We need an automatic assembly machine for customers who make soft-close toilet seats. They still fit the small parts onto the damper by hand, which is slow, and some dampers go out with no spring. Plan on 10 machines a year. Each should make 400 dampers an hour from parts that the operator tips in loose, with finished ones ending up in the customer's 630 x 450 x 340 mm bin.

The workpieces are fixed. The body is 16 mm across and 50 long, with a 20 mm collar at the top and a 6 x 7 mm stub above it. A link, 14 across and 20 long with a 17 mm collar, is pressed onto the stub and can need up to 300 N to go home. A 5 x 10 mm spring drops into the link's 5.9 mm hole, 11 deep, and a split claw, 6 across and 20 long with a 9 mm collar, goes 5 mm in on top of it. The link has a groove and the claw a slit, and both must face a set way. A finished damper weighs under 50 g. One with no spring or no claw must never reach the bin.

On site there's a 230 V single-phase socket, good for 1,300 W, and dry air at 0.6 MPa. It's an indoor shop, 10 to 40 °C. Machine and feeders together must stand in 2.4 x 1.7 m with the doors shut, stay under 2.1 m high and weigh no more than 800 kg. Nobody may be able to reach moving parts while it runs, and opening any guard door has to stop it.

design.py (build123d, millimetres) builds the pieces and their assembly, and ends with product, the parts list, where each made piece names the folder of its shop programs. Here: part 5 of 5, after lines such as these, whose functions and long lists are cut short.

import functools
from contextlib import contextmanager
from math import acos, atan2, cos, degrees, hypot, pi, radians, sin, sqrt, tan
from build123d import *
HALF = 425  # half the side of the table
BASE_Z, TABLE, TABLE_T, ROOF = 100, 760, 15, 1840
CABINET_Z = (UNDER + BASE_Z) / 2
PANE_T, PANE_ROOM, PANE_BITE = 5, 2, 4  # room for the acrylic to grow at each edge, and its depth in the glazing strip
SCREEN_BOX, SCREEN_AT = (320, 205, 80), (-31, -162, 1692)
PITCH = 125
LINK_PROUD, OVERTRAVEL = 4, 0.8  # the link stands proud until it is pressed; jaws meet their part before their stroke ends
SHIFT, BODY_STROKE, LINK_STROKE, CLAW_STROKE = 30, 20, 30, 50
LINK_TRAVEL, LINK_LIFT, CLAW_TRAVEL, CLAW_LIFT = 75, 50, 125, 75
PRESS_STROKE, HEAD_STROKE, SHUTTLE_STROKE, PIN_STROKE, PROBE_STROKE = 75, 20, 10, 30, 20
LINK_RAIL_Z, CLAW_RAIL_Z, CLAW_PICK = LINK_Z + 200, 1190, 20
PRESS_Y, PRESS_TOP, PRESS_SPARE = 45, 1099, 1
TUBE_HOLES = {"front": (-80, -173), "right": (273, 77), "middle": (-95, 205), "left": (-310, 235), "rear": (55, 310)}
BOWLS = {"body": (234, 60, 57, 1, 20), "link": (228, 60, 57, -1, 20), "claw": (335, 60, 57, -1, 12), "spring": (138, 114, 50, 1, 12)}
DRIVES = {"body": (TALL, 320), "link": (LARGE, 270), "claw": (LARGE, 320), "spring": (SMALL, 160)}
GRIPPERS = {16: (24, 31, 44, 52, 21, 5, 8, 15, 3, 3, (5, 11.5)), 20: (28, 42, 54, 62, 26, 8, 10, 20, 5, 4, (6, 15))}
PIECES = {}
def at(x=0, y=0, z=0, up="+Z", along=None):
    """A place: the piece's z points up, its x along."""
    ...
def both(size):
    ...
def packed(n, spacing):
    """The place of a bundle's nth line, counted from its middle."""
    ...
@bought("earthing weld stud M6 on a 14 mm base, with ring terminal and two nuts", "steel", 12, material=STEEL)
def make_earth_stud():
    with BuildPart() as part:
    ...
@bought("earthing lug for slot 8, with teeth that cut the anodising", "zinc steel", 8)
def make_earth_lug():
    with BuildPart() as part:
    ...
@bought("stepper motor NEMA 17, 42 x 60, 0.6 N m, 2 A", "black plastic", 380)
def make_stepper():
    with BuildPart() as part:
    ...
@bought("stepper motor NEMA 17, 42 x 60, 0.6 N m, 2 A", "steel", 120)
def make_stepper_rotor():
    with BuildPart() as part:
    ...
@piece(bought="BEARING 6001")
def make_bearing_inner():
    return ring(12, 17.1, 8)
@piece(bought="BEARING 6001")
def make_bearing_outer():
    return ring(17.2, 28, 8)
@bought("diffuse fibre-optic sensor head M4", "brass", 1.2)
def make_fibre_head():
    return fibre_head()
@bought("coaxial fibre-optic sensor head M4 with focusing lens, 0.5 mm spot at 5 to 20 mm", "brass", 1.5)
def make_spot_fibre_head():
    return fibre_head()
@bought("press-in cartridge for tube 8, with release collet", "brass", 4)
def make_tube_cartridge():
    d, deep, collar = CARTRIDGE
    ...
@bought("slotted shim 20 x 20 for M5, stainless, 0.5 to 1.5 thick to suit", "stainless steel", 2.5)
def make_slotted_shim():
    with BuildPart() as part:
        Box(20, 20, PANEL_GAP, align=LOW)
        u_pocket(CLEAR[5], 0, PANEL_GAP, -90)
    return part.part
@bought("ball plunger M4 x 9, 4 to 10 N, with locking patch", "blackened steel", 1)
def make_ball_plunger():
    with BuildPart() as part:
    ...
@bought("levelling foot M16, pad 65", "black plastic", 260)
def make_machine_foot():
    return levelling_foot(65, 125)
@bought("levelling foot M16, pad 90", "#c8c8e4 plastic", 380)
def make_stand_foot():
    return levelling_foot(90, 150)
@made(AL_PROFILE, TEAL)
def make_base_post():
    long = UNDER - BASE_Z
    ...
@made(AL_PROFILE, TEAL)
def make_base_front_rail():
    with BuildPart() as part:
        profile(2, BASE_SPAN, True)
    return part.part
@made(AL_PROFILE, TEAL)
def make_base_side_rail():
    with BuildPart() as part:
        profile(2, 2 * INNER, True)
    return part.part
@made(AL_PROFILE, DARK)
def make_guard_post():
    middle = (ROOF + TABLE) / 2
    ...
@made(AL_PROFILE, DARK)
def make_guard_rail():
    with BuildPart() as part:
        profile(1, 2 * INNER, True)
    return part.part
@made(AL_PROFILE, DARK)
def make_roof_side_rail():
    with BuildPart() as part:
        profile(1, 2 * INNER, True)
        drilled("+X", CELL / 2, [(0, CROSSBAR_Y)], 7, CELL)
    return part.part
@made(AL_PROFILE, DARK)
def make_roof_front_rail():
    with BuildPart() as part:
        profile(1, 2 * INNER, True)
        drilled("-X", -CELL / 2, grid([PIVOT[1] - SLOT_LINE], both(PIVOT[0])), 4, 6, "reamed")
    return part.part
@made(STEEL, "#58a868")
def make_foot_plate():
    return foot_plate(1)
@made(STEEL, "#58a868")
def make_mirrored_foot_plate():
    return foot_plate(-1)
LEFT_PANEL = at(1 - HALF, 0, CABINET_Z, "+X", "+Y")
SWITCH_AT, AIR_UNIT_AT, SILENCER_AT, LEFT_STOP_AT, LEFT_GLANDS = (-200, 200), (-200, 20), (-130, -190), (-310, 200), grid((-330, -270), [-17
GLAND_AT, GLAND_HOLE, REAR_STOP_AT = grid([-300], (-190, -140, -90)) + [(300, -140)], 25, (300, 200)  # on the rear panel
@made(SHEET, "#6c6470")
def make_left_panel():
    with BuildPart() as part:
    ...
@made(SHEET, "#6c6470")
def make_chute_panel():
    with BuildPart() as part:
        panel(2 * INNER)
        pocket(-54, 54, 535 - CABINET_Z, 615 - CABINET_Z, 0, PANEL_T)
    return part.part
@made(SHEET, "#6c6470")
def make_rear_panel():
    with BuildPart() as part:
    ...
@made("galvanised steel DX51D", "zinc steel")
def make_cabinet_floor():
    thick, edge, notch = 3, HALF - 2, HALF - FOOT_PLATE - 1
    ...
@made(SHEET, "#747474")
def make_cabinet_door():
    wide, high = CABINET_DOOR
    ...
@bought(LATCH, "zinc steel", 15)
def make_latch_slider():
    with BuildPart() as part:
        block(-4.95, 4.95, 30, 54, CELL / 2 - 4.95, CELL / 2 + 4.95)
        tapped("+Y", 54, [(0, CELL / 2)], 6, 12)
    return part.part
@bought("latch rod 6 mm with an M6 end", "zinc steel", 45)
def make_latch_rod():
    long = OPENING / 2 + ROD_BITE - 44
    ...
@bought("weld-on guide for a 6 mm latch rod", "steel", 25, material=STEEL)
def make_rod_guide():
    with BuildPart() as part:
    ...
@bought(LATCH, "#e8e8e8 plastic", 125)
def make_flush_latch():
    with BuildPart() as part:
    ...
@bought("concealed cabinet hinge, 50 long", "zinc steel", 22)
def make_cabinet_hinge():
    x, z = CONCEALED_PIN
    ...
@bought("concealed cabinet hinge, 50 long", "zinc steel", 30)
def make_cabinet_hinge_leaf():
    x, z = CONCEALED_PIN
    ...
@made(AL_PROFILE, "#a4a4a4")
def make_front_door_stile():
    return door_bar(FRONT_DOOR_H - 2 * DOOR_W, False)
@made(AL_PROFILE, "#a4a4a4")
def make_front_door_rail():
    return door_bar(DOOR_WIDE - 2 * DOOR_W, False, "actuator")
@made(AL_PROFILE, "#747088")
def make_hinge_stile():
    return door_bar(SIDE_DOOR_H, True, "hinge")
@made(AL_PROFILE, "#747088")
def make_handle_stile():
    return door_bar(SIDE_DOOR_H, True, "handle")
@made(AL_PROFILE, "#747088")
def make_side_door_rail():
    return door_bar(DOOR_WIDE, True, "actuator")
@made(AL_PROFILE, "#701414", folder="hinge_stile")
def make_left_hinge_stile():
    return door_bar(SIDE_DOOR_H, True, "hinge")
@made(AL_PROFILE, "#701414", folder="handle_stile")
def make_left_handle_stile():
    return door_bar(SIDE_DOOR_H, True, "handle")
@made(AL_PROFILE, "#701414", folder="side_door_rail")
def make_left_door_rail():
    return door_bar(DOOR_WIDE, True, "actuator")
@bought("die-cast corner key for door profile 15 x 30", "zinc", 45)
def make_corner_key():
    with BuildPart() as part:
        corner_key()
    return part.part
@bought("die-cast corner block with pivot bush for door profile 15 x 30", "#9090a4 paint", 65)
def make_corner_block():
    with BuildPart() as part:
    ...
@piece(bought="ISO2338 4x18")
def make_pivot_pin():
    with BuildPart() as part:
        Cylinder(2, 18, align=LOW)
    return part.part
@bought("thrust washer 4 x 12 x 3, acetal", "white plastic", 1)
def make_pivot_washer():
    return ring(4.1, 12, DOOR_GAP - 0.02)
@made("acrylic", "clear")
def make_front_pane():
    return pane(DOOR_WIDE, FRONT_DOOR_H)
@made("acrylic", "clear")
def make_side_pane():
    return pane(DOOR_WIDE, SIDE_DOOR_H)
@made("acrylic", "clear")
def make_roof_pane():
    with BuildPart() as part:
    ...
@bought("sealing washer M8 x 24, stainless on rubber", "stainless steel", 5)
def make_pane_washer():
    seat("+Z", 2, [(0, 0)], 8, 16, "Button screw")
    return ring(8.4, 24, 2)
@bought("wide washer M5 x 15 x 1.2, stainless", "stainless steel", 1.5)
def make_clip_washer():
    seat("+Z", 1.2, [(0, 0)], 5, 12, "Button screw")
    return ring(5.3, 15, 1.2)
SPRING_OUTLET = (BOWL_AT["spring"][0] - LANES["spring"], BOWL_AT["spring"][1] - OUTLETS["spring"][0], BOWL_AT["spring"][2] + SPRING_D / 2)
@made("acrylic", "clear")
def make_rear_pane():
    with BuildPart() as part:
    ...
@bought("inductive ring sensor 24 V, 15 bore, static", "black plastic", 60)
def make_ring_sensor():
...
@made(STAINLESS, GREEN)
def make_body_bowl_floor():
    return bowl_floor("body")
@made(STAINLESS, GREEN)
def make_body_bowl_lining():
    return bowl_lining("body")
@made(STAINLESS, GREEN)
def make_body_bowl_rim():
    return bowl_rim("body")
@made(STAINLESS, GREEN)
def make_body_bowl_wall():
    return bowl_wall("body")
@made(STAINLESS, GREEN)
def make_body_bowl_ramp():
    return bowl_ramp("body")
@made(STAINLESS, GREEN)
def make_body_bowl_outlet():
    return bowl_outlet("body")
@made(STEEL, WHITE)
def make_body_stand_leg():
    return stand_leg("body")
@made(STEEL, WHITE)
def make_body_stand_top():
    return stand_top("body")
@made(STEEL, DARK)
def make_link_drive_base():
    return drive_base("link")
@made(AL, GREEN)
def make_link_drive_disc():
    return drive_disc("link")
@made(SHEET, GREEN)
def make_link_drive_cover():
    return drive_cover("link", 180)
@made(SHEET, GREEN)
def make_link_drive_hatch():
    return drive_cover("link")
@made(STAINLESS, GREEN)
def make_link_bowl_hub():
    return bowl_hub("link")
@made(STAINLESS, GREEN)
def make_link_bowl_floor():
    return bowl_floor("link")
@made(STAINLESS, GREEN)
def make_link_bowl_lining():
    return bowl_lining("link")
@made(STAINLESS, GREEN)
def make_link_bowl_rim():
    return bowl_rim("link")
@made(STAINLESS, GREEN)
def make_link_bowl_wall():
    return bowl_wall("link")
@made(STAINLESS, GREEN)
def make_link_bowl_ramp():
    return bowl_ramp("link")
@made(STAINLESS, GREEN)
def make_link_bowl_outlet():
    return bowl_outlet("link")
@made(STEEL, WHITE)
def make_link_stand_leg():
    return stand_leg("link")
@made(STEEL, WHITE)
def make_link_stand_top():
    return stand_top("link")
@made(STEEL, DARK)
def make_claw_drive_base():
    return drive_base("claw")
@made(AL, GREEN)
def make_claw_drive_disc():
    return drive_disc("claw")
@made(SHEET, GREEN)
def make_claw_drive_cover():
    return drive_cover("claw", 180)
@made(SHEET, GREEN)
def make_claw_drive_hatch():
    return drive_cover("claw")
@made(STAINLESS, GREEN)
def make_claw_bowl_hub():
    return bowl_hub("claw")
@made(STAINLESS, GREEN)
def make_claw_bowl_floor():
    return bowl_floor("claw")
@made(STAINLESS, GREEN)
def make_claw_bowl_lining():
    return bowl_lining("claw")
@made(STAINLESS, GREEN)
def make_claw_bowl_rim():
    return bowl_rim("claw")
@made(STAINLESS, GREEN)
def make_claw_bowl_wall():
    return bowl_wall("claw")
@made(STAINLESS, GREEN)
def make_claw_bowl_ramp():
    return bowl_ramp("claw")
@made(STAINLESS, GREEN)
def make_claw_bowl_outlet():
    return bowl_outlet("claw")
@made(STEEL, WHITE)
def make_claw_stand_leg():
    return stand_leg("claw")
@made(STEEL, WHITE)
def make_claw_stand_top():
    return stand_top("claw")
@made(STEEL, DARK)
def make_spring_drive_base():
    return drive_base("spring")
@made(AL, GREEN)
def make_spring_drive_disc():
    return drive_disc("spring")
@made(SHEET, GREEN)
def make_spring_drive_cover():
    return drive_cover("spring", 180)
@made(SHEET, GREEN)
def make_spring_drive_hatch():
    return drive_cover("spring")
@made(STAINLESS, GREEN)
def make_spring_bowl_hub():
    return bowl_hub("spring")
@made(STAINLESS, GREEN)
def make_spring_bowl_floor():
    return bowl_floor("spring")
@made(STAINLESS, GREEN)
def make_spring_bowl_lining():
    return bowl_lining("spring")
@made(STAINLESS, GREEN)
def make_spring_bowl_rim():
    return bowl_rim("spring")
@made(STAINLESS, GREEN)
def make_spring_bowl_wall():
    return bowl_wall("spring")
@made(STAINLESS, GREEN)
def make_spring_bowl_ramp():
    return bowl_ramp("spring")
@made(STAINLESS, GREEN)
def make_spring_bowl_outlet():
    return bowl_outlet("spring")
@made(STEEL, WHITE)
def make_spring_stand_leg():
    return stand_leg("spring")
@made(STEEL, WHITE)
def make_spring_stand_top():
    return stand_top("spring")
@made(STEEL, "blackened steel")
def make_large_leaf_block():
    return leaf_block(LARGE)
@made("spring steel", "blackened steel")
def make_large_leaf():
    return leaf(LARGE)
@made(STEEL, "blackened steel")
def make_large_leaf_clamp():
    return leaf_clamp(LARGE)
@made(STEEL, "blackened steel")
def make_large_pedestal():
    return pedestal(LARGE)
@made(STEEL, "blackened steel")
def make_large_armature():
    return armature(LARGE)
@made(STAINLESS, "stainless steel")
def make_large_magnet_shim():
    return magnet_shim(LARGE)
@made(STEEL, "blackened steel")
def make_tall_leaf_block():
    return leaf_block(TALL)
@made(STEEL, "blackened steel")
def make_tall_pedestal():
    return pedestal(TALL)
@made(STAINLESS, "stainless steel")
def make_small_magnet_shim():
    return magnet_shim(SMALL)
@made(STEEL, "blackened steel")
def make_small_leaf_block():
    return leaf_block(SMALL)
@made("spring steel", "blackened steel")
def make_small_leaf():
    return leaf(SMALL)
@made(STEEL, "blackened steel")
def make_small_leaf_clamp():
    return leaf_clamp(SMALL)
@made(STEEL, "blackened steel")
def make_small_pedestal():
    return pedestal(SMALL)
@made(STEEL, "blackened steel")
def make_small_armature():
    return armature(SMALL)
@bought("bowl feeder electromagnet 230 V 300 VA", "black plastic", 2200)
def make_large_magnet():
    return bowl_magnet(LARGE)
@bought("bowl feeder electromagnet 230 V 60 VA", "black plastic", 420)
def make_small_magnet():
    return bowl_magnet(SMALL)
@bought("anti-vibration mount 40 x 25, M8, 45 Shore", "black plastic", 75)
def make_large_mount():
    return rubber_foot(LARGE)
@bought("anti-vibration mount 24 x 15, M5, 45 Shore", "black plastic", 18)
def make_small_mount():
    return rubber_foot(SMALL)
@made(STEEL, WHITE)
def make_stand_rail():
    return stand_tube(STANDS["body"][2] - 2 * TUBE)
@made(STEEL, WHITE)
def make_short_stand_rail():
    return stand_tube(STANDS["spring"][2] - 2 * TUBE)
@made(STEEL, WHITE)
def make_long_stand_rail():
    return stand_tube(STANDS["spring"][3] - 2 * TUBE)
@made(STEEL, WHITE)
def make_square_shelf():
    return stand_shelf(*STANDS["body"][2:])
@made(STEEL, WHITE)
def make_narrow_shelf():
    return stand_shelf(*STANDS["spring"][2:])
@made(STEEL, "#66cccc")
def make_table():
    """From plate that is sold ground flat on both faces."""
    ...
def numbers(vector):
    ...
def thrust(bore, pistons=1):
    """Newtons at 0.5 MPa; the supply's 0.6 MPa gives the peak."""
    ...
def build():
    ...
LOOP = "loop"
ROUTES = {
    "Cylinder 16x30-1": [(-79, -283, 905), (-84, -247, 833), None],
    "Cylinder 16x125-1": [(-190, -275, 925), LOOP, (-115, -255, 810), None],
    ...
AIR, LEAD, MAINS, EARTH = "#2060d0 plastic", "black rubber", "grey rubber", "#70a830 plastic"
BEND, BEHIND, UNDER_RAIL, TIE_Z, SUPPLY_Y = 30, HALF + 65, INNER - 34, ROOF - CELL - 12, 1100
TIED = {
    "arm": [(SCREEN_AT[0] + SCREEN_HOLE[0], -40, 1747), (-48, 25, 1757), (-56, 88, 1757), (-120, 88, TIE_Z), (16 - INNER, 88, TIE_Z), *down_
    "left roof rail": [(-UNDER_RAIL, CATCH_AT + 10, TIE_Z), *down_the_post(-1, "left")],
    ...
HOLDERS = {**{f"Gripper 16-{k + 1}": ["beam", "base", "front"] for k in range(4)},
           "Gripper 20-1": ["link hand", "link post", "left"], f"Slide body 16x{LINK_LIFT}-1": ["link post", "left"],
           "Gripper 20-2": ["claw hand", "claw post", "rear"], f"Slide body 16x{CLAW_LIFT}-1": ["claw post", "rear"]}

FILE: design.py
def runs(m):
    """Each bundle by its name: the holes that it passes, and its lines (diameter, finish, from, to)."""
    free = {name: list(ports) for name, ports in m.ports.items()}
    free["Valves"] = [port for k in (1, 2) for port in m.ports[f"Valve manifold-{k}"][:20]]
    for k in (1, 2):
        del free[f"Valve manifold-{k}"][:20]
    out = {}

    def run(name, holes, *lines):
        out[name] = (holes, [(d, finish, *(free[end].pop(0) if isinstance(end, str) else end for end in ends)) for d, finish, *ends in lines])

    def nearest(copy):
        x, y, _ = m.ports[copy][0][1].origin
        return [min(TUBE_HOLES, key=lambda hole: hypot(TUBE_HOLES[hole][0] - x, TUBE_HOLES[hole][1] - y) + 250 * (hole == "front" and y > -100))]

    for drive in m.drives:
        unit = drive["by"][0]
        if unit.startswith("Stepper"):
            run(unit, nearest(unit), (5, LEAD, unit, unit.replace("Stepper", "Stepper driver")))
        else:
            run(unit, HOLDERS.get(unit) or nearest(unit), (4, AIR, unit, "Valves"), (4, AIR, unit, "Valves"), (3, LEAD, unit, "Controller-1"))
    for head in (f"{name}-{k + 1}" for name in ("Fibre head", "Spot fibre head") for k in range(len(m.places[name]))):
        run(head, nearest(head), (2, LEAD, head, "Fibre amplifiers-1"))
    run("Ring sensor-1", ["rear"], (3, LEAD, "Ring sensor-1", "Controller-1"))
    for k, magnet in enumerate(("Large magnet-1", "Large magnet-2", "Feeder magnet-1", "Feeder magnet-2", "Feeder magnet-3", "Small magnet-1", "Large magnet-3")):
        box = f"Feeder controller-{k + 1}"
        run(box, [], (5, MAINS, box, "Terminal strip-1"))
        run(magnet, nearest(magnet) if magnet.startswith("Feeder") else {0: ["body cover", "grommet 1"], 1: ["link cover", "grommet 2"], 5: ["spring cover", "grommet 3"], 6: ["claw cover", "grommet 4"]}[k], (5, MAINS, magnet, box))
        run(box + " run signal", [], (3, LEAD, box, "Controller-1"))
    studs = [f"Earth stud-{k + 1}" for k in range(len(m.places["Earth stud"]))]
    for stud in ["Earth lug-1", *studs[:-len(BOWLS)]]:
        run(stud, [], (3, EARTH, stud, "Terminal strip-1"))
    for kind, magnet, stud in zip(BOWLS, ("Large magnet-1", "Large magnet-2", "Large magnet-3", "Small magnet-1"), studs[-len(BOWLS):]):
        run(stud, [kind + " cover"], (3, EARTH, magnet, stud))
    run("Gate box", ["left grommet 1"], (5, LEAD, "Gate box-1", "Safety relay-1"), (3, LEAD, "Gate box-1", "Controller-1"))
    run("Rear stop button", [], (3, LEAD, "Stop button-1", "Safety relay-1"))
    run("Left stop button", [], (3, LEAD, "Stop button-2", "Safety relay-1"))
    run("Touchscreen", ["screen", "left"], (6, LEAD, "Touch panel-1", "Controller-1"))
    run("Buttons", ["screen", "left"], *((3, LEAD, f"Push button-{k + 1}", "Controller-1") for k in range(3)))
    run("Stop button", ["screen", "left"], (3, LEAD, "Stop button-3", "Safety relay-1"))
    chain = [f"Door switch-{k}" for k in (4, 3, 1, 2, 5, 6)]
    run("Left door switches", ["left"], (3, LEAD, chain[0], "Safety relay-1"))
    for first, second in zip(chain, chain[1:]):
        run(second, [], (3, LEAD, first, second))
    run("Right door switches", ["rear"], (3, LEAD, chain[-1], "Safety relay-1"))
    for first, second, d, finish in (
            ("Main switch-1", "Breaker-1", 6, MAINS), ("Breaker-1", "Terminal strip-1", 5, MAINS), ("Terminal strip-1", "Power supply-1", 5, MAINS),
            ("Terminal strip-1", "Contactor-1", 5, MAINS), ("Contactor-1", "Terminal strip-1", 5, MAINS), ("Safety relay-1", "Contactor-1", 3, LEAD),
            ("Power supply-1", "Controller-1", 4, LEAD), ("Power supply-1", "Safety relay-1", 4, LEAD), ("Power supply-1", "Fibre amplifiers-1", 3, LEAD),
            ("Fibre amplifiers-1", "Controller-1", 4, LEAD), ("Safety relay-1", "Controller-1", 4, LEAD),
            *((source, f"Stepper driver-{k}", 4, LEAD) for k in (1, 2) for source in ("Safety relay-1", "Controller-1")),
            *(("Controller-1", f"Valve manifold-{k}", 6, LEAD) for k in (1, 2)), ("Valve manifold-1", "Valve manifold-2", 8, AIR)):
        run(f"{first} to {second}", [], (d, finish, first, second))
    run("Air feed", ["left grommet 2"], (8, AIR, "Air unit-1", "Valve manifold-1"))
    run("Air supply", [], (10, AIR, "Air unit-1", ("frame", Plane(at(-HALF - 20, SUPPLY_Y, 5, "-Y")))))
    run("Dump valve", ["left grommet 2"], (3, LEAD, "Air unit-1", "Safety relay-1"))
    for k in (1, 2):
        run(f"Exhaust {k}", [], (10, AIR, f"Valve manifold-{k}", "Silencer-1"))
    run("Mains cord", [], (8, LEAD, "Main switch-1", ("frame", Plane(at(-HALF - 8, SUPPLY_Y, 4, "-Y")))))
    run("Spring tube", ["ring"], (8, "clear", "Tube cartridge-1", "Tube cartridge-2"))
    return out


def line_points(start, end, route, gates, shift):
    """From a port along the route, where each None is the next gate and a name a tied way, to a port: (body, point, direction) for each point."""
    points, gates, body = [(start[0], start[1].origin, start[1].z_dir)], list(gates), start[0]
    for spot in route:
        if spot == LOOP:
            body = "frame"
        elif isinstance(spot, str):
            points += [(body, Vector(corner) + shift, "corner") for corner in TIED[spot]]
        elif spot:
            points.append((body, Vector(spot) + shift, None))
        else:
            middle, way = gates.pop(0)
            points += [(body, middle + way * s, way) for s in both(10)]
    points.append((end[0], end[1].origin, -end[1].z_dir))
    line = [points[0]]
    for (_, before, _), (body, point, way), (_, after, _) in zip(points, points[1:], points[2:]):
        come, go = point - before, after - point
        if isinstance(way, str):
            line += [(body, point + leg.normalized() * s * min(BEND, 0.48 * leg.length), leg.normalized()) for s, leg in ((-1, come), (1, go))]
        else:
            line.append((body, point, way or (come.normalized() + go.normalized()).normalized()))
    return [[body, numbers(point), numbers(way)] for body, point, way in line + points[-1:]]


def lines(m):
    """Every line with its own place in each hole that it passes."""
    holes = {name: (at(*spot, TABLE - TABLE_T / 2, "-Z"), ENTRY_SPACING) for name, spot in TUBE_HOLES.items()}
    holes |= {f"grommet {k + 1}": (at(x, HALF - 3, CABINET_Z + z, "-Y"), 3.5) for k, (x, z) in enumerate(GLAND_AT)}
    holes |= {kind + " cover": (drive_place(kind) * Pos(0, 0, size["foot"]) * cable_plane(kind, d / 2).location, 2.4) for kind, (size, d) in DRIVES.items()}
    holes |= {f"left grommet {k + 1}": (LEFT_PANEL * Pos(*spot, 2), 4) for k, spot in enumerate(LEFT_GLANDS)}
    holes |= {name: (place if name.endswith("hand") else place * Rot(180, 0, 0), 2.5) for name, place in m.eyes.items()}
    holes["ring"] = (at(SPRING_OUTLET[0], HALF - PANE_T - 8, SPRING_OUTLET[2], "+Y"), 0)
    holes["screen"] = (at(SCREEN_AT[0] + SCREEN_HOLE[0], SCREEN_AT[1] + SCREEN_BOX[2], SCREEN_AT[2] + SCREEN_HOLE[1], "+Y"), 3.2)
    taken = dict.fromkeys(holes, 0)
    for name, (passes, bundle) in runs(m).items():
        for k, (d, finish, start, end) in enumerate(bundle):
            gates = []
            for hole in passes:
                (place, spacing), n = holes[hole], taken[hole]
                taken[hole] += 1
                gates.append(((place * Pos(*packed(n, spacing))).position, Plane(place).z_dir))
            yield name, d, finish, start, end, gates, Vector(1, 1, 1) * 2.6 * (0, 1, -1, 2, -2)[k]


def cables(m):
    return [{"d": d, "finish": finish, "through": line_points(start, end, ROUTES.get(name, [None] * len(gates)), gates, shift)} for name, d, finish, start, end, gates, shift in lines(m)]


if __name__ == "__main__":
    machine = build()
    copies = machine.copies
    assembly = Compound(children=[
        *copies("Base post"),  # Base post
        *copies("Foot plate"),  # Foot plate
        *copies("Screw M8x20"),  # Screw M8x20
        *copies("Machine foot"),  # Machine foot
        *copies("Nut M16"),  # Nut M16
        *copies("Mirrored foot plate"),  # Mirrored foot plate
        *copies("Base front rail"),  # Base front rail
        *copies("Button screw M8x20"),  # Button screw M8x20
        *copies("Base side rail"),  # Base side rail
        *copies("Slot nut M5"),  # Slot nut M5
        *copies("Cabinet floor"),  # Cabinet floor
        *copies("Rivet nut M5"),  # Rivet nut M5
        *copies("Rivet nut M4"),  # Rivet nut M4
        *copies("Button screw M5x12"),  # Button screw M5x12
        *copies("Valve manifold"),  # Valve manifold
        *copies("Screw M5x35"),  # Screw M5x35
        *copies("Feeder controller"),  # Feeder controller
        *copies("Button screw M4x12"),  # Button screw M4x12
        *copies("Rear panel"),  # Rear panel
        *copies("Earth stud"),  # Earth stud
        *copies("Slotted shim"),  # Slotted shim
        *copies("Stop button"),  # Stop button
        *copies("Grommet"),  # Grommet
        *copies("Slot nut M6"),  # Slot nut M6
        *copies("Electrical board"),  # Electrical board
        *copies("Button screw M6x12"),  # Button screw M6x12
        *copies("Wiring duct"),  # Wiring duct
        *copies("Button screw M4x10"),  # Button screw M4x10
        *copies("Din rail"),  # Din rail
        *copies("Breaker"),  # Breaker
        *copies("Contactor"),  # Contactor
        *copies("Power supply"),  # Power supply
        *copies("Safety relay"),  # Safety relay
        *copies("Stepper driver"),  # Stepper driver
        *copies("Terminal strip"),  # Terminal strip
        *copies("Controller"),  # Controller
        *copies("Fibre amplifiers"),  # Fibre amplifiers
        *copies("Left panel"),  # Left panel
        *copies("Air unit"),  # Air unit
        *copies("Button screw M5x10"),  # Button screw M5x10
        *copies("Main switch"),  # Main switch
        *copies("Button screw M4x8"),  # Button screw M4x8
        *copies("Silencer"),  # Silencer
        *copies("Chute panel"),  # Chute panel
        *copies("Earth lug"),  # Earth lug
        *copies("Table"),  # Table
        *copies("Dowel 5x12"),  # Dowel 5x12
        *copies("Guard post"),  # Guard post
        *copies("Sunk screw M8x25"),  # Sunk screw M8x25
        *copies("Inspection rod"),  # Inspection rod
        *copies("Sunk screw M8x30"),  # Sunk screw M8x30
        *copies("Table grommet"),  # Table grommet
        *copies("Link riser"),  # Link riser
        *copies("Claw riser"),  # Claw riser
        *copies("Pivot pin"),  # Pivot pin
        *copies("Funnel"),  # Funnel
        *copies("Chute hanger"),  # Chute hanger
        *copies("Screw M6x12"),  # Screw M6x12
        *copies("Sunk screw M6x25"),  # Sunk screw M6x25
        *copies("Chute"),  # Chute
        *copies("Nest bracket"),  # Nest bracket
        *copies("Screw M6x25"),  # Screw M6x25
        *copies("Transfer support"),  # Transfer support
        *copies("Nest bar"),  # Nest bar
        *copies("Dowel 4x12"),  # Dowel 4x12
        *copies("Screw M5x30"),  # Screw M5x30
        *copies("Nest"),  # Nest
        *copies("Ball plunger"),  # Ball plunger
        *copies("Fibre head"),  # Fibre head
        *copies("Screw M4x35"),  # Screw M4x35
        *copies("Transfer base"),  # Transfer base
        *copies("Sunk screw M6x20"),  # Sunk screw M6x20
        *copies("Rail 15x160"),  # Rail 15x160
        *copies("Screw M4x16"),  # Screw M4x16
        *copies("Rail block 15"),  # Rail block 15
        *copies("Cylinder bracket"),  # Cylinder bracket
        *copies("Cylinder 16x30"),  # Cylinder 16x30
        *copies("Cylinder rod 16x30"),  # Cylinder rod 16x30
        *copies("Nut M16x1.5"),  # Nut M16x1.5
        *copies("Nut M6"),  # Nut M6
        *copies("Floating joint M6"),  # Floating joint M6
        *copies("Rod lug"),  # Rod lug
        *copies("Cable holder"),  # Cable holder
        *copies("Cross plate"),  # Cross plate
        *copies("Limit block"),  # Limit block
        *copies("Screw M4x10"),  # Screw M4x10
        *copies("Shock absorber M8"),  # Shock absorber M8
        *copies("Nut M8x1"),  # Nut M8x1
        *copies("Rail 15x280"),  # Rail 15x280
        *copies("Cylinder 16x125"),  # Cylinder 16x125
        *copies("Cylinder rod 16x125"),  # Cylinder rod 16x125
        *copies("Beam lug"),  # Beam lug
        *copies("Transfer beam"),  # Transfer beam
        *copies("Dowel 3x8"),  # Dowel 3x8
        *copies("Gripper 16"),  # Gripper 16
        *copies("Gripper jaw 16"),  # Gripper jaw 16
        *copies("Gripper pinion 16"),  # Gripper pinion 16
        *copies("Transfer finger"),  # Transfer finger
        *copies("Screw M3x10"),  # Screw M3x10
        *copies("Screw M4x25"),  # Screw M4x25
        *copies("Beam cable holder"),  # Beam cable holder
        *copies("Body slide stand"),  # Body slide stand
        *copies("Slide body 8x20"),  # Slide body 8x20
        *copies("Slide table 8x20"),  # Slide table 8x20
        *copies("Screw M4x20"),  # Screw M4x20
        *copies("Separating seat"),  # Separating seat
        *copies("Screw M4x12"),  # Screw M4x12
        *copies("Body stop plate"),  # Body stop plate
        *copies("Link slide stand"),  # Link slide stand
        *copies("Slide body 8x30"),  # Slide body 8x30
        *copies("Slide table 8x30"),  # Slide table 8x30
        *copies("Stepper"),  # Stepper
        *copies("Stepper rotor"),  # Stepper rotor
        *copies("Link motor plate"),  # Link motor plate
        *copies("Link housing"),  # Link housing
        *copies("Bearing outer"),  # Bearing outer
        *copies("Bearing inner"),  # Bearing inner
        *copies("Link spindle"),  # Link spindle
        *copies("Set screw M3x4"),  # Set screw M3x4
        *copies("Link retainer"),  # Link retainer
        *copies("Screw M3x45"),  # Screw M3x45
        *copies("Spot fibre head"),  # Spot fibre head
        *copies("Claw stand"),  # Claw stand
        *copies("Claw cylinder plate"),  # Claw cylinder plate
        *copies("Cylinder 20x50"),  # Cylinder 20x50
        *copies("Cylinder rod 20x50"),  # Cylinder rod 20x50
        *copies("Nut M22x1.5"),  # Nut M22x1.5
        *copies("Nut M8"),  # Nut M8
        *copies("Floating joint M8"),  # Floating joint M8
        *copies("Claw lug"),  # Claw lug
        *copies("Claw carriage"),  # Claw carriage
        *copies("Claw housing"),  # Claw housing
        *copies("Housing sleeve"),  # Housing sleeve
        *copies("Spindle sleeve"),  # Spindle sleeve
        *copies("Claw spindle"),  # Claw spindle
        *copies("Adjusting ring"),  # Adjusting ring
        *copies("Claw retainer"),  # Claw retainer
        *copies("Screw M3x50"),  # Screw M3x50
        *copies("Motor pulley"),  # Motor pulley
        *copies("Spindle pulley"),  # Spindle pulley
        *copies("Belt"),  # Belt
        *copies("Screw M6x20"),  # Screw M6x20
        *copies("Feeder shim"),  # Feeder shim
        *copies("Feeder foot"),  # Feeder foot
        *copies("Feeder mass"),  # Feeder mass
        *copies("Feeder mount"),  # Feeder mount
        *copies("Feeder base"),  # Feeder base
        *copies("Sunk screw M4x12"),  # Sunk screw M4x12
        *copies("Feeder magnet shim"),  # Feeder magnet shim
        *copies("Feeder magnet"),  # Feeder magnet
        *copies("Feeder leaf"),  # Feeder leaf
        *copies("Feeder clamp"),  # Feeder clamp
        *copies("Screw M5x16"),  # Screw M5x16
        *copies("Vibrating block"),  # Vibrating block
        *copies("Feeder side"),  # Feeder side
        *copies("Feeder deck"),  # Feeder deck
        *copies("Body track"),  # Body track
        *copies("Sunk screw M4x14"),  # Sunk screw M4x14
        *copies("Damper body"),  # Damper body
        *copies("Body track cover"),  # Body track cover
        *copies("Screw M3x12"),  # Screw M3x12
        *copies("Feeder washer"),  # Feeder washer
        *copies("Link track"),  # Link track
        *copies("Link block"),  # Link block
        *copies("Link track cover"),  # Link track cover
        *copies("Claw track"),  # Claw track
        *copies("Claw"),  # Claw
        *copies("Claw track cover"),  # Claw track cover
        *copies("Press column"),  # Press column
        *copies("Screw M8x25"),  # Screw M8x25
        *copies("Press plate"),  # Press plate
        *copies("Upright cylinder 32x75"),  # Upright cylinder 32x75
        *copies("Upright cylinder rod 32x75"),  # Upright cylinder rod 32x75
        *copies("Nut M24x2"),  # Nut M24x2
        *copies("Nut M10x1.25"),  # Nut M10x1.25
        *copies("Press head"),  # Press head
        *copies("Spring column"),  # Spring column
        *copies("Guided body 16x20"),  # Guided body 16x20
        *copies("Guided plate 16x20"),  # Guided plate 16x20
        *copies("Spring floor"),  # Spring floor
        *copies("Slide body 6x10"),  # Slide body 6x10
        *copies("Slide table 6x10"),  # Slide table 6x10
        *copies("Screw M3x16"),  # Screw M3x16
        *copies("Spring shuttle"),  # Spring shuttle
        *copies("Spring guide"),  # Spring guide
        *copies("Tube cartridge"),  # Tube cartridge
        *copies("Pin bracket"),  # Pin bracket
        *copies("Upright cylinder 16x30"),  # Upright cylinder 16x30
        *copies("Upright cylinder rod 16x30"),  # Upright cylinder rod 16x30
        *copies("Pin holder"),  # Pin holder
        *copies("Spring pin"),  # Spring pin
        *copies("Sunk screw M5x14"),  # Sunk screw M5x14
        *copies("Post foot"),  # Post foot
        *copies("Handler post"),  # Handler post
        *copies("Screw M10x20"),  # Screw M10x20
        *copies("Dowel 6x24"),  # Dowel 6x24
        *copies("Link beam"),  # Link beam
        *copies("Rail 20x160"),  # Rail 20x160
        *copies("Screw M5x20"),  # Screw M5x20
        *copies("Rail block 20"),  # Rail block 20
        *copies("Front stop"),  # Front stop
        *copies("Rear stop"),  # Rear stop
        *copies("Cylinder 16x75"),  # Cylinder 16x75
        *copies("Cylinder rod 16x75"),  # Cylinder rod 16x75
        *copies("Post holder"),  # Post holder
        *copies("Screw M6x40"),  # Screw M6x40
        *copies("Handler carriage"),  # Handler carriage
        *copies("Screw M5x10"),  # Screw M5x10
        *copies("Slide body 16x50"),  # Slide body 16x50
        *copies("Slide table 16x50"),  # Slide table 16x50
        *copies("Screw M6x30"),  # Screw M6x30
        *copies("Shock absorber M10"),  # Shock absorber M10
        *copies("Nut M10x1"),  # Nut M10x1
        *copies("Gripper plate"),  # Gripper plate
        *copies("Gripper 20"),  # Gripper 20
        *copies("Gripper jaw 20"),  # Gripper jaw 20
        *copies("Gripper pinion 20"),  # Gripper pinion 20
        *copies("Link finger"),  # Link finger
        *copies("Screw M4x30"),  # Screw M4x30
        *copies("Claw beam"),  # Claw beam
        *copies("Rail 20x220"),  # Rail 20x220
        *copies("Slide body 16x75"),  # Slide body 16x75
        *copies("Slide table 16x75"),  # Slide table 16x75
        *copies("Pick stop"),  # Pick stop
        *copies("Claw finger"),  # Claw finger
        *copies("Inspection clamp"),  # Inspection clamp
        *copies("Guided body 10x20"),  # Guided body 10x20
        *copies("Guided plate 10x20"),  # Guided plate 10x20
        *copies("Probe plate"),  # Probe plate
        *copies("Guard rail"),  # Guard rail
        *copies("Roof side rail"),  # Roof side rail
        *copies("Pivot washer"),  # Pivot washer
        *copies("Front door stile"),  # Front door stile
        *copies("Corner block"),  # Corner block
        *copies("Front door rail"),  # Front door rail
        *copies("Front pane"),  # Front pane
        *copies("Glazing strip 986"),  # Glazing strip 986
        *copies("Glazing strip 320"),  # Glazing strip 320
        *copies("Coded actuator"),  # Coded actuator
        *copies("Screw M3x6"),  # Screw M3x6
        *copies("Roof front rail"),  # Roof front rail
        *copies("Slot nut M4"),  # Slot nut M4
        *copies("Door switch"),  # Door switch
        *copies("Door catch"),  # Door catch
        *copies("Pane clip"),  # Pane clip
        *copies("Screw M5x12"),  # Screw M5x12
        *copies("Arm shoulder"),  # Arm shoulder
        *copies("Arm upper link"),  # Arm upper link
        *copies("Screw M10x30"),  # Screw M10x30
        *copies("Arm spacer"),  # Arm spacer
        *copies("Screen box"),  # Screen box
        *copies("Touch panel"),  # Touch panel
        *copies("Push button"),  # Push button
        *copies("Screen back"),  # Screen back
        *copies("Arm yoke"),  # Arm yoke
        *copies("Screw M6x16"),  # Screw M6x16
        *copies("Arm lower link"),  # Arm lower link
        *copies("Screw M10x50"),  # Screw M10x50
        *copies("Hinge stile"),  # Hinge stile
        *copies("Corner key"),  # Corner key
        *copies("Side door rail"),  # Side door rail
        *copies("Side pane"),  # Side pane
        *copies("Glazing strip 531"),  # Glazing strip 531
        *copies("Handle stile"),  # Handle stile
        *copies("Striker"),  # Striker
        *copies("Door handle"),  # Door handle
        *copies("Button screw M5x25"),  # Button screw M5x25
        *copies("Door hinge"),  # Door hinge
        *copies("Door hinge leaf"),  # Door hinge leaf
        *copies("Left hinge stile"),  # Left hinge stile
        *copies("Left door rail"),  # Left door rail
        *copies("Left handle stile"),  # Left handle stile
        *copies("Rear pane"),  # Rear pane
        *copies("Clip washer"),  # Clip washer
        *copies("Ring sensor"),  # Ring sensor
        *copies("Roof pane"),  # Roof pane
        *copies("Pane washer"),  # Pane washer
        *copies("Button screw M8x16"),  # Button screw M8x16
        *copies("Cabinet hinge"),  # Cabinet hinge
        *copies("Cabinet hinge leaf"),  # Cabinet hinge leaf
        *copies("Cabinet door"),  # Cabinet door
        *copies("Rod guide"),  # Rod guide
        *copies("Flush latch"),  # Flush latch
        *copies("Latch slider"),  # Latch slider
        *copies("Latch rod"),  # Latch rod
        *copies("Button screw M4x6"),  # Button screw M4x6
        *copies("Body stand top"),  # Body stand top
        *copies("Body stand leg"),  # Body stand leg
        *copies("Stand rail"),  # Stand rail
        *copies("Square shelf"),  # Square shelf
        *copies("Stand pad"),  # Stand pad
        *copies("Stand foot"),  # Stand foot
        *copies("Body drive base"),  # Body drive base
        *copies("Tall pedestal"),  # Tall pedestal
        *copies("Screw M8x60"),  # Screw M8x60
        *copies("Large magnet shim"),  # Large magnet shim
        *copies("Large magnet"),  # Large magnet
        *copies("Tall leaf block"),  # Tall leaf block

        *copies("Body drive disc"),  # Body drive disc
        *copies("Large armature"),  # Large armature
        *copies("Sunk screw M8x20"),  # Sunk screw M8x20
        *copies("Large leaf"),  # Large leaf
        *copies("Large leaf clamp"),  # Large leaf clamp
        *copies("Body drive hatch"),  # Body drive hatch
        *copies("Body drive cover"),  # Body drive cover
        *copies("Cover grommet"),  # Cover grommet
        *copies("Large mount"),  # Large mount
        *copies("Screw M8x16"),  # Screw M8x16
        *copies("Body bowl floor"),  # Body bowl floor
        *copies("Body bowl lining"),  # Body bowl lining
        *copies("Body bowl hub"),  # Body bowl hub
        *copies("Body bowl ramp"),  # Body bowl ramp
        *copies("Body bowl rim"),  # Body bowl rim
        *copies("Body bowl wall"),  # Body bowl wall
        *copies("Body bowl outlet"),  # Body bowl outlet
        *copies("Wiper"),  # Wiper
        *copies("Link stand top"),  # Link stand top
        *copies("Link stand leg"),  # Link stand leg
        *copies("Link drive base"),  # Link drive base
        *copies("Large pedestal"),  # Large pedestal
        *copies("Large leaf block"),  # Large leaf block
        *copies("Link drive disc"),  # Link drive disc
        *copies("Link drive hatch"),  # Link drive hatch
        *copies("Link drive cover"),  # Link drive cover
        *copies("Link bowl floor"),  # Link bowl floor
        *copies("Link bowl lining"),  # Link bowl lining
        *copies("Link bowl hub"),  # Link bowl hub
        *copies("Link bowl ramp"),  # Link bowl ramp
        *copies("Link bowl rim"),  # Link bowl rim
        *copies("Link bowl wall"),  # Link bowl wall
        *copies("Link bowl outlet"),  # Link bowl outlet
        *copies("Claw stand top"),  # Claw stand top
        *copies("Claw stand leg"),  # Claw stand leg
        *copies("Claw drive base"),  # Claw drive base
        *copies("Claw drive disc"),  # Claw drive disc
        *copies("Claw drive hatch"),  # Claw drive hatch
        *copies("Claw drive cover"),  # Claw drive cover
        *copies("Claw bowl floor"),  # Claw bowl floor
        *copies("Claw bowl lining"),  # Claw bowl lining
        *copies("Claw bowl hub"),  # Claw bowl hub
        *copies("Claw bowl ramp"),  # Claw bowl ramp
        *copies("Claw bowl rim"),  # Claw bowl rim
        *copies("Claw bowl wall"),  # Claw bowl wall
        *copies("Claw bowl outlet"),  # Claw bowl outlet
        *copies("Spring stand top"),  # Spring stand top
        *copies("Spring stand leg"),  # Spring stand leg
        *copies("Short stand rail"),  # Short stand rail
        *copies("Long stand rail"),  # Long stand rail
        *copies("Narrow shelf"),  # Narrow shelf
        *copies("Stand tie"),  # Stand tie
        *copies("Spring drive base"),  # Spring drive base
        *copies("Small pedestal"),  # Small pedestal
        *copies("Screw M5x60"),  # Screw M5x60
        *copies("Small magnet shim"),  # Small magnet shim
        *copies("Small magnet"),  # Small magnet
        *copies("Small leaf block"),  # Small leaf block
        *copies("Spring drive disc"),  # Spring drive disc
        *copies("Small armature"),  # Small armature
        *copies("Sunk screw M5x20"),  # Sunk screw M5x20
        *copies("Small leaf"),  # Small leaf
        *copies("Small leaf clamp"),  # Small leaf clamp
        *copies("Spring drive hatch"),  # Spring drive hatch
        *copies("Spring drive cover"),  # Spring drive cover
        *copies("Small mount"),  # Small mount
        *copies("Spring bowl floor"),  # Spring bowl floor
        *copies("Spring bowl lining"),  # Spring bowl lining
        *copies("Spring bowl hub"),  # Spring bowl hub
        *copies("Spring bowl false floor"),  # Spring bowl false floor
        *copies("Spring bowl ramp"),  # Spring bowl ramp
        *copies("Spring bowl rim"),  # Spring bowl rim
        *copies("Spring bowl wall"),  # Spring bowl wall
        *copies("Spring bowl outlet"),  # Spring bowl outlet
        *copies("Bin"),  # Bin
        *copies("Gate box"),  # Gate box
    ])

    product = {
        "name": "Toilet damper spring and claw assembly machine",
        "yearly": 10,
        "pieces": {name: {**PIECES[name].entry, **({"threads": PIECES[name].notes.threads} if PIECES[name].notes.threads and not PIECES[name].entry.get("bought", "").startswith("ISO") else {})} for name in machine.places},
        "bodies": machine.bodies,
        "joins": machine.joins,
        "joints": machine.joints,
        "drives": machine.drives,
        "couples": machine.couples,
        "stops": machine.stops,
        "tools": machine.tools,
        "cables": cables(machine),
        "order": machine.order,
        "beside": ["Bin-1", "Gate box-1"],
        "show": [
            {"move": {"separate": BODY_STROKE, "link slide": LINK_STROKE, "claw slide": CLAW_STROKE, "link travel": -LINK_TRAVEL, "claw travel": -CLAW_TRAVEL, "transfer": -PITCH}, "seconds": 0.7},
            {"move": {"link turn": 180, "claw turn": 180, "spring head": HEAD_STROKE, "spring shuttle": SHUTTLE_STROKE}, "seconds": 0.4},
            {"move": {"link lift": LINK_LIFT, "claw lift": CLAW_PICK, "press": PRESS_STROKE - PRESS_SPARE, "spring pin": PIN_STROKE}, "seconds": 0.5},
            {"move": {"link jaw": GRIPPERS[20][8] - OVERTRAVEL, "claw jaw": GRIPPERS[20][8] - OVERTRAVEL}, "seconds": 0.2},
            {"move": {"link lift": 0, "claw lift": 0, "press": 0, "spring pin": 0}, "seconds": 0.4},
            {"move": {"link travel": 0, "claw travel": 0, "spring head": 0, "spring shuttle": 0, "link turn": 0, "claw turn": 0}, "seconds": 0.5},
            {"move": {"link lift": LINK_LIFT, "claw lift": CLAW_LIFT, "link slide": 0, "claw slide": 0}, "seconds": 0.4},
            {"move": {"link jaw": 0, "claw jaw": 0}, "seconds": 0.2},
            {"move": {"link lift": 0, "claw lift": 0, "shift": SHIFT}, "seconds": 0.4},
            {"move": {f"jaw {k + 1}": GRIPPERS[16][8] - OVERTRAVEL for k in range(4)}, "seconds": 0.2},
            {"move": {"shift": 0}, "seconds": 0.3},
            {"move": {"transfer": 0, "separate": 0}, "seconds": 0.6},
            {"move": {"shift": SHIFT}, "seconds": 0.3},
            {"move": {"probe": PROBE_STROKE}, "seconds": 0.3},
            {"move": {"probe": 0, **{f"jaw {k + 1}": 0 for k in range(4)}}, "seconds": 0.3},
            {"move": {"shift": 0}, "seconds": 0.3},
        ],
        "spec": {"grams": 650000, "volts": 230, "watts": 1300,
                 "loads": [{"on": "Nest-1", "newtons": round(1.2 * thrust(32)), "way": [0, 0, -1]}, {"on": "Press plate-1", "newtons": round(1.2 * thrust(32)), "way": [0, 0, 1]}]},
    }
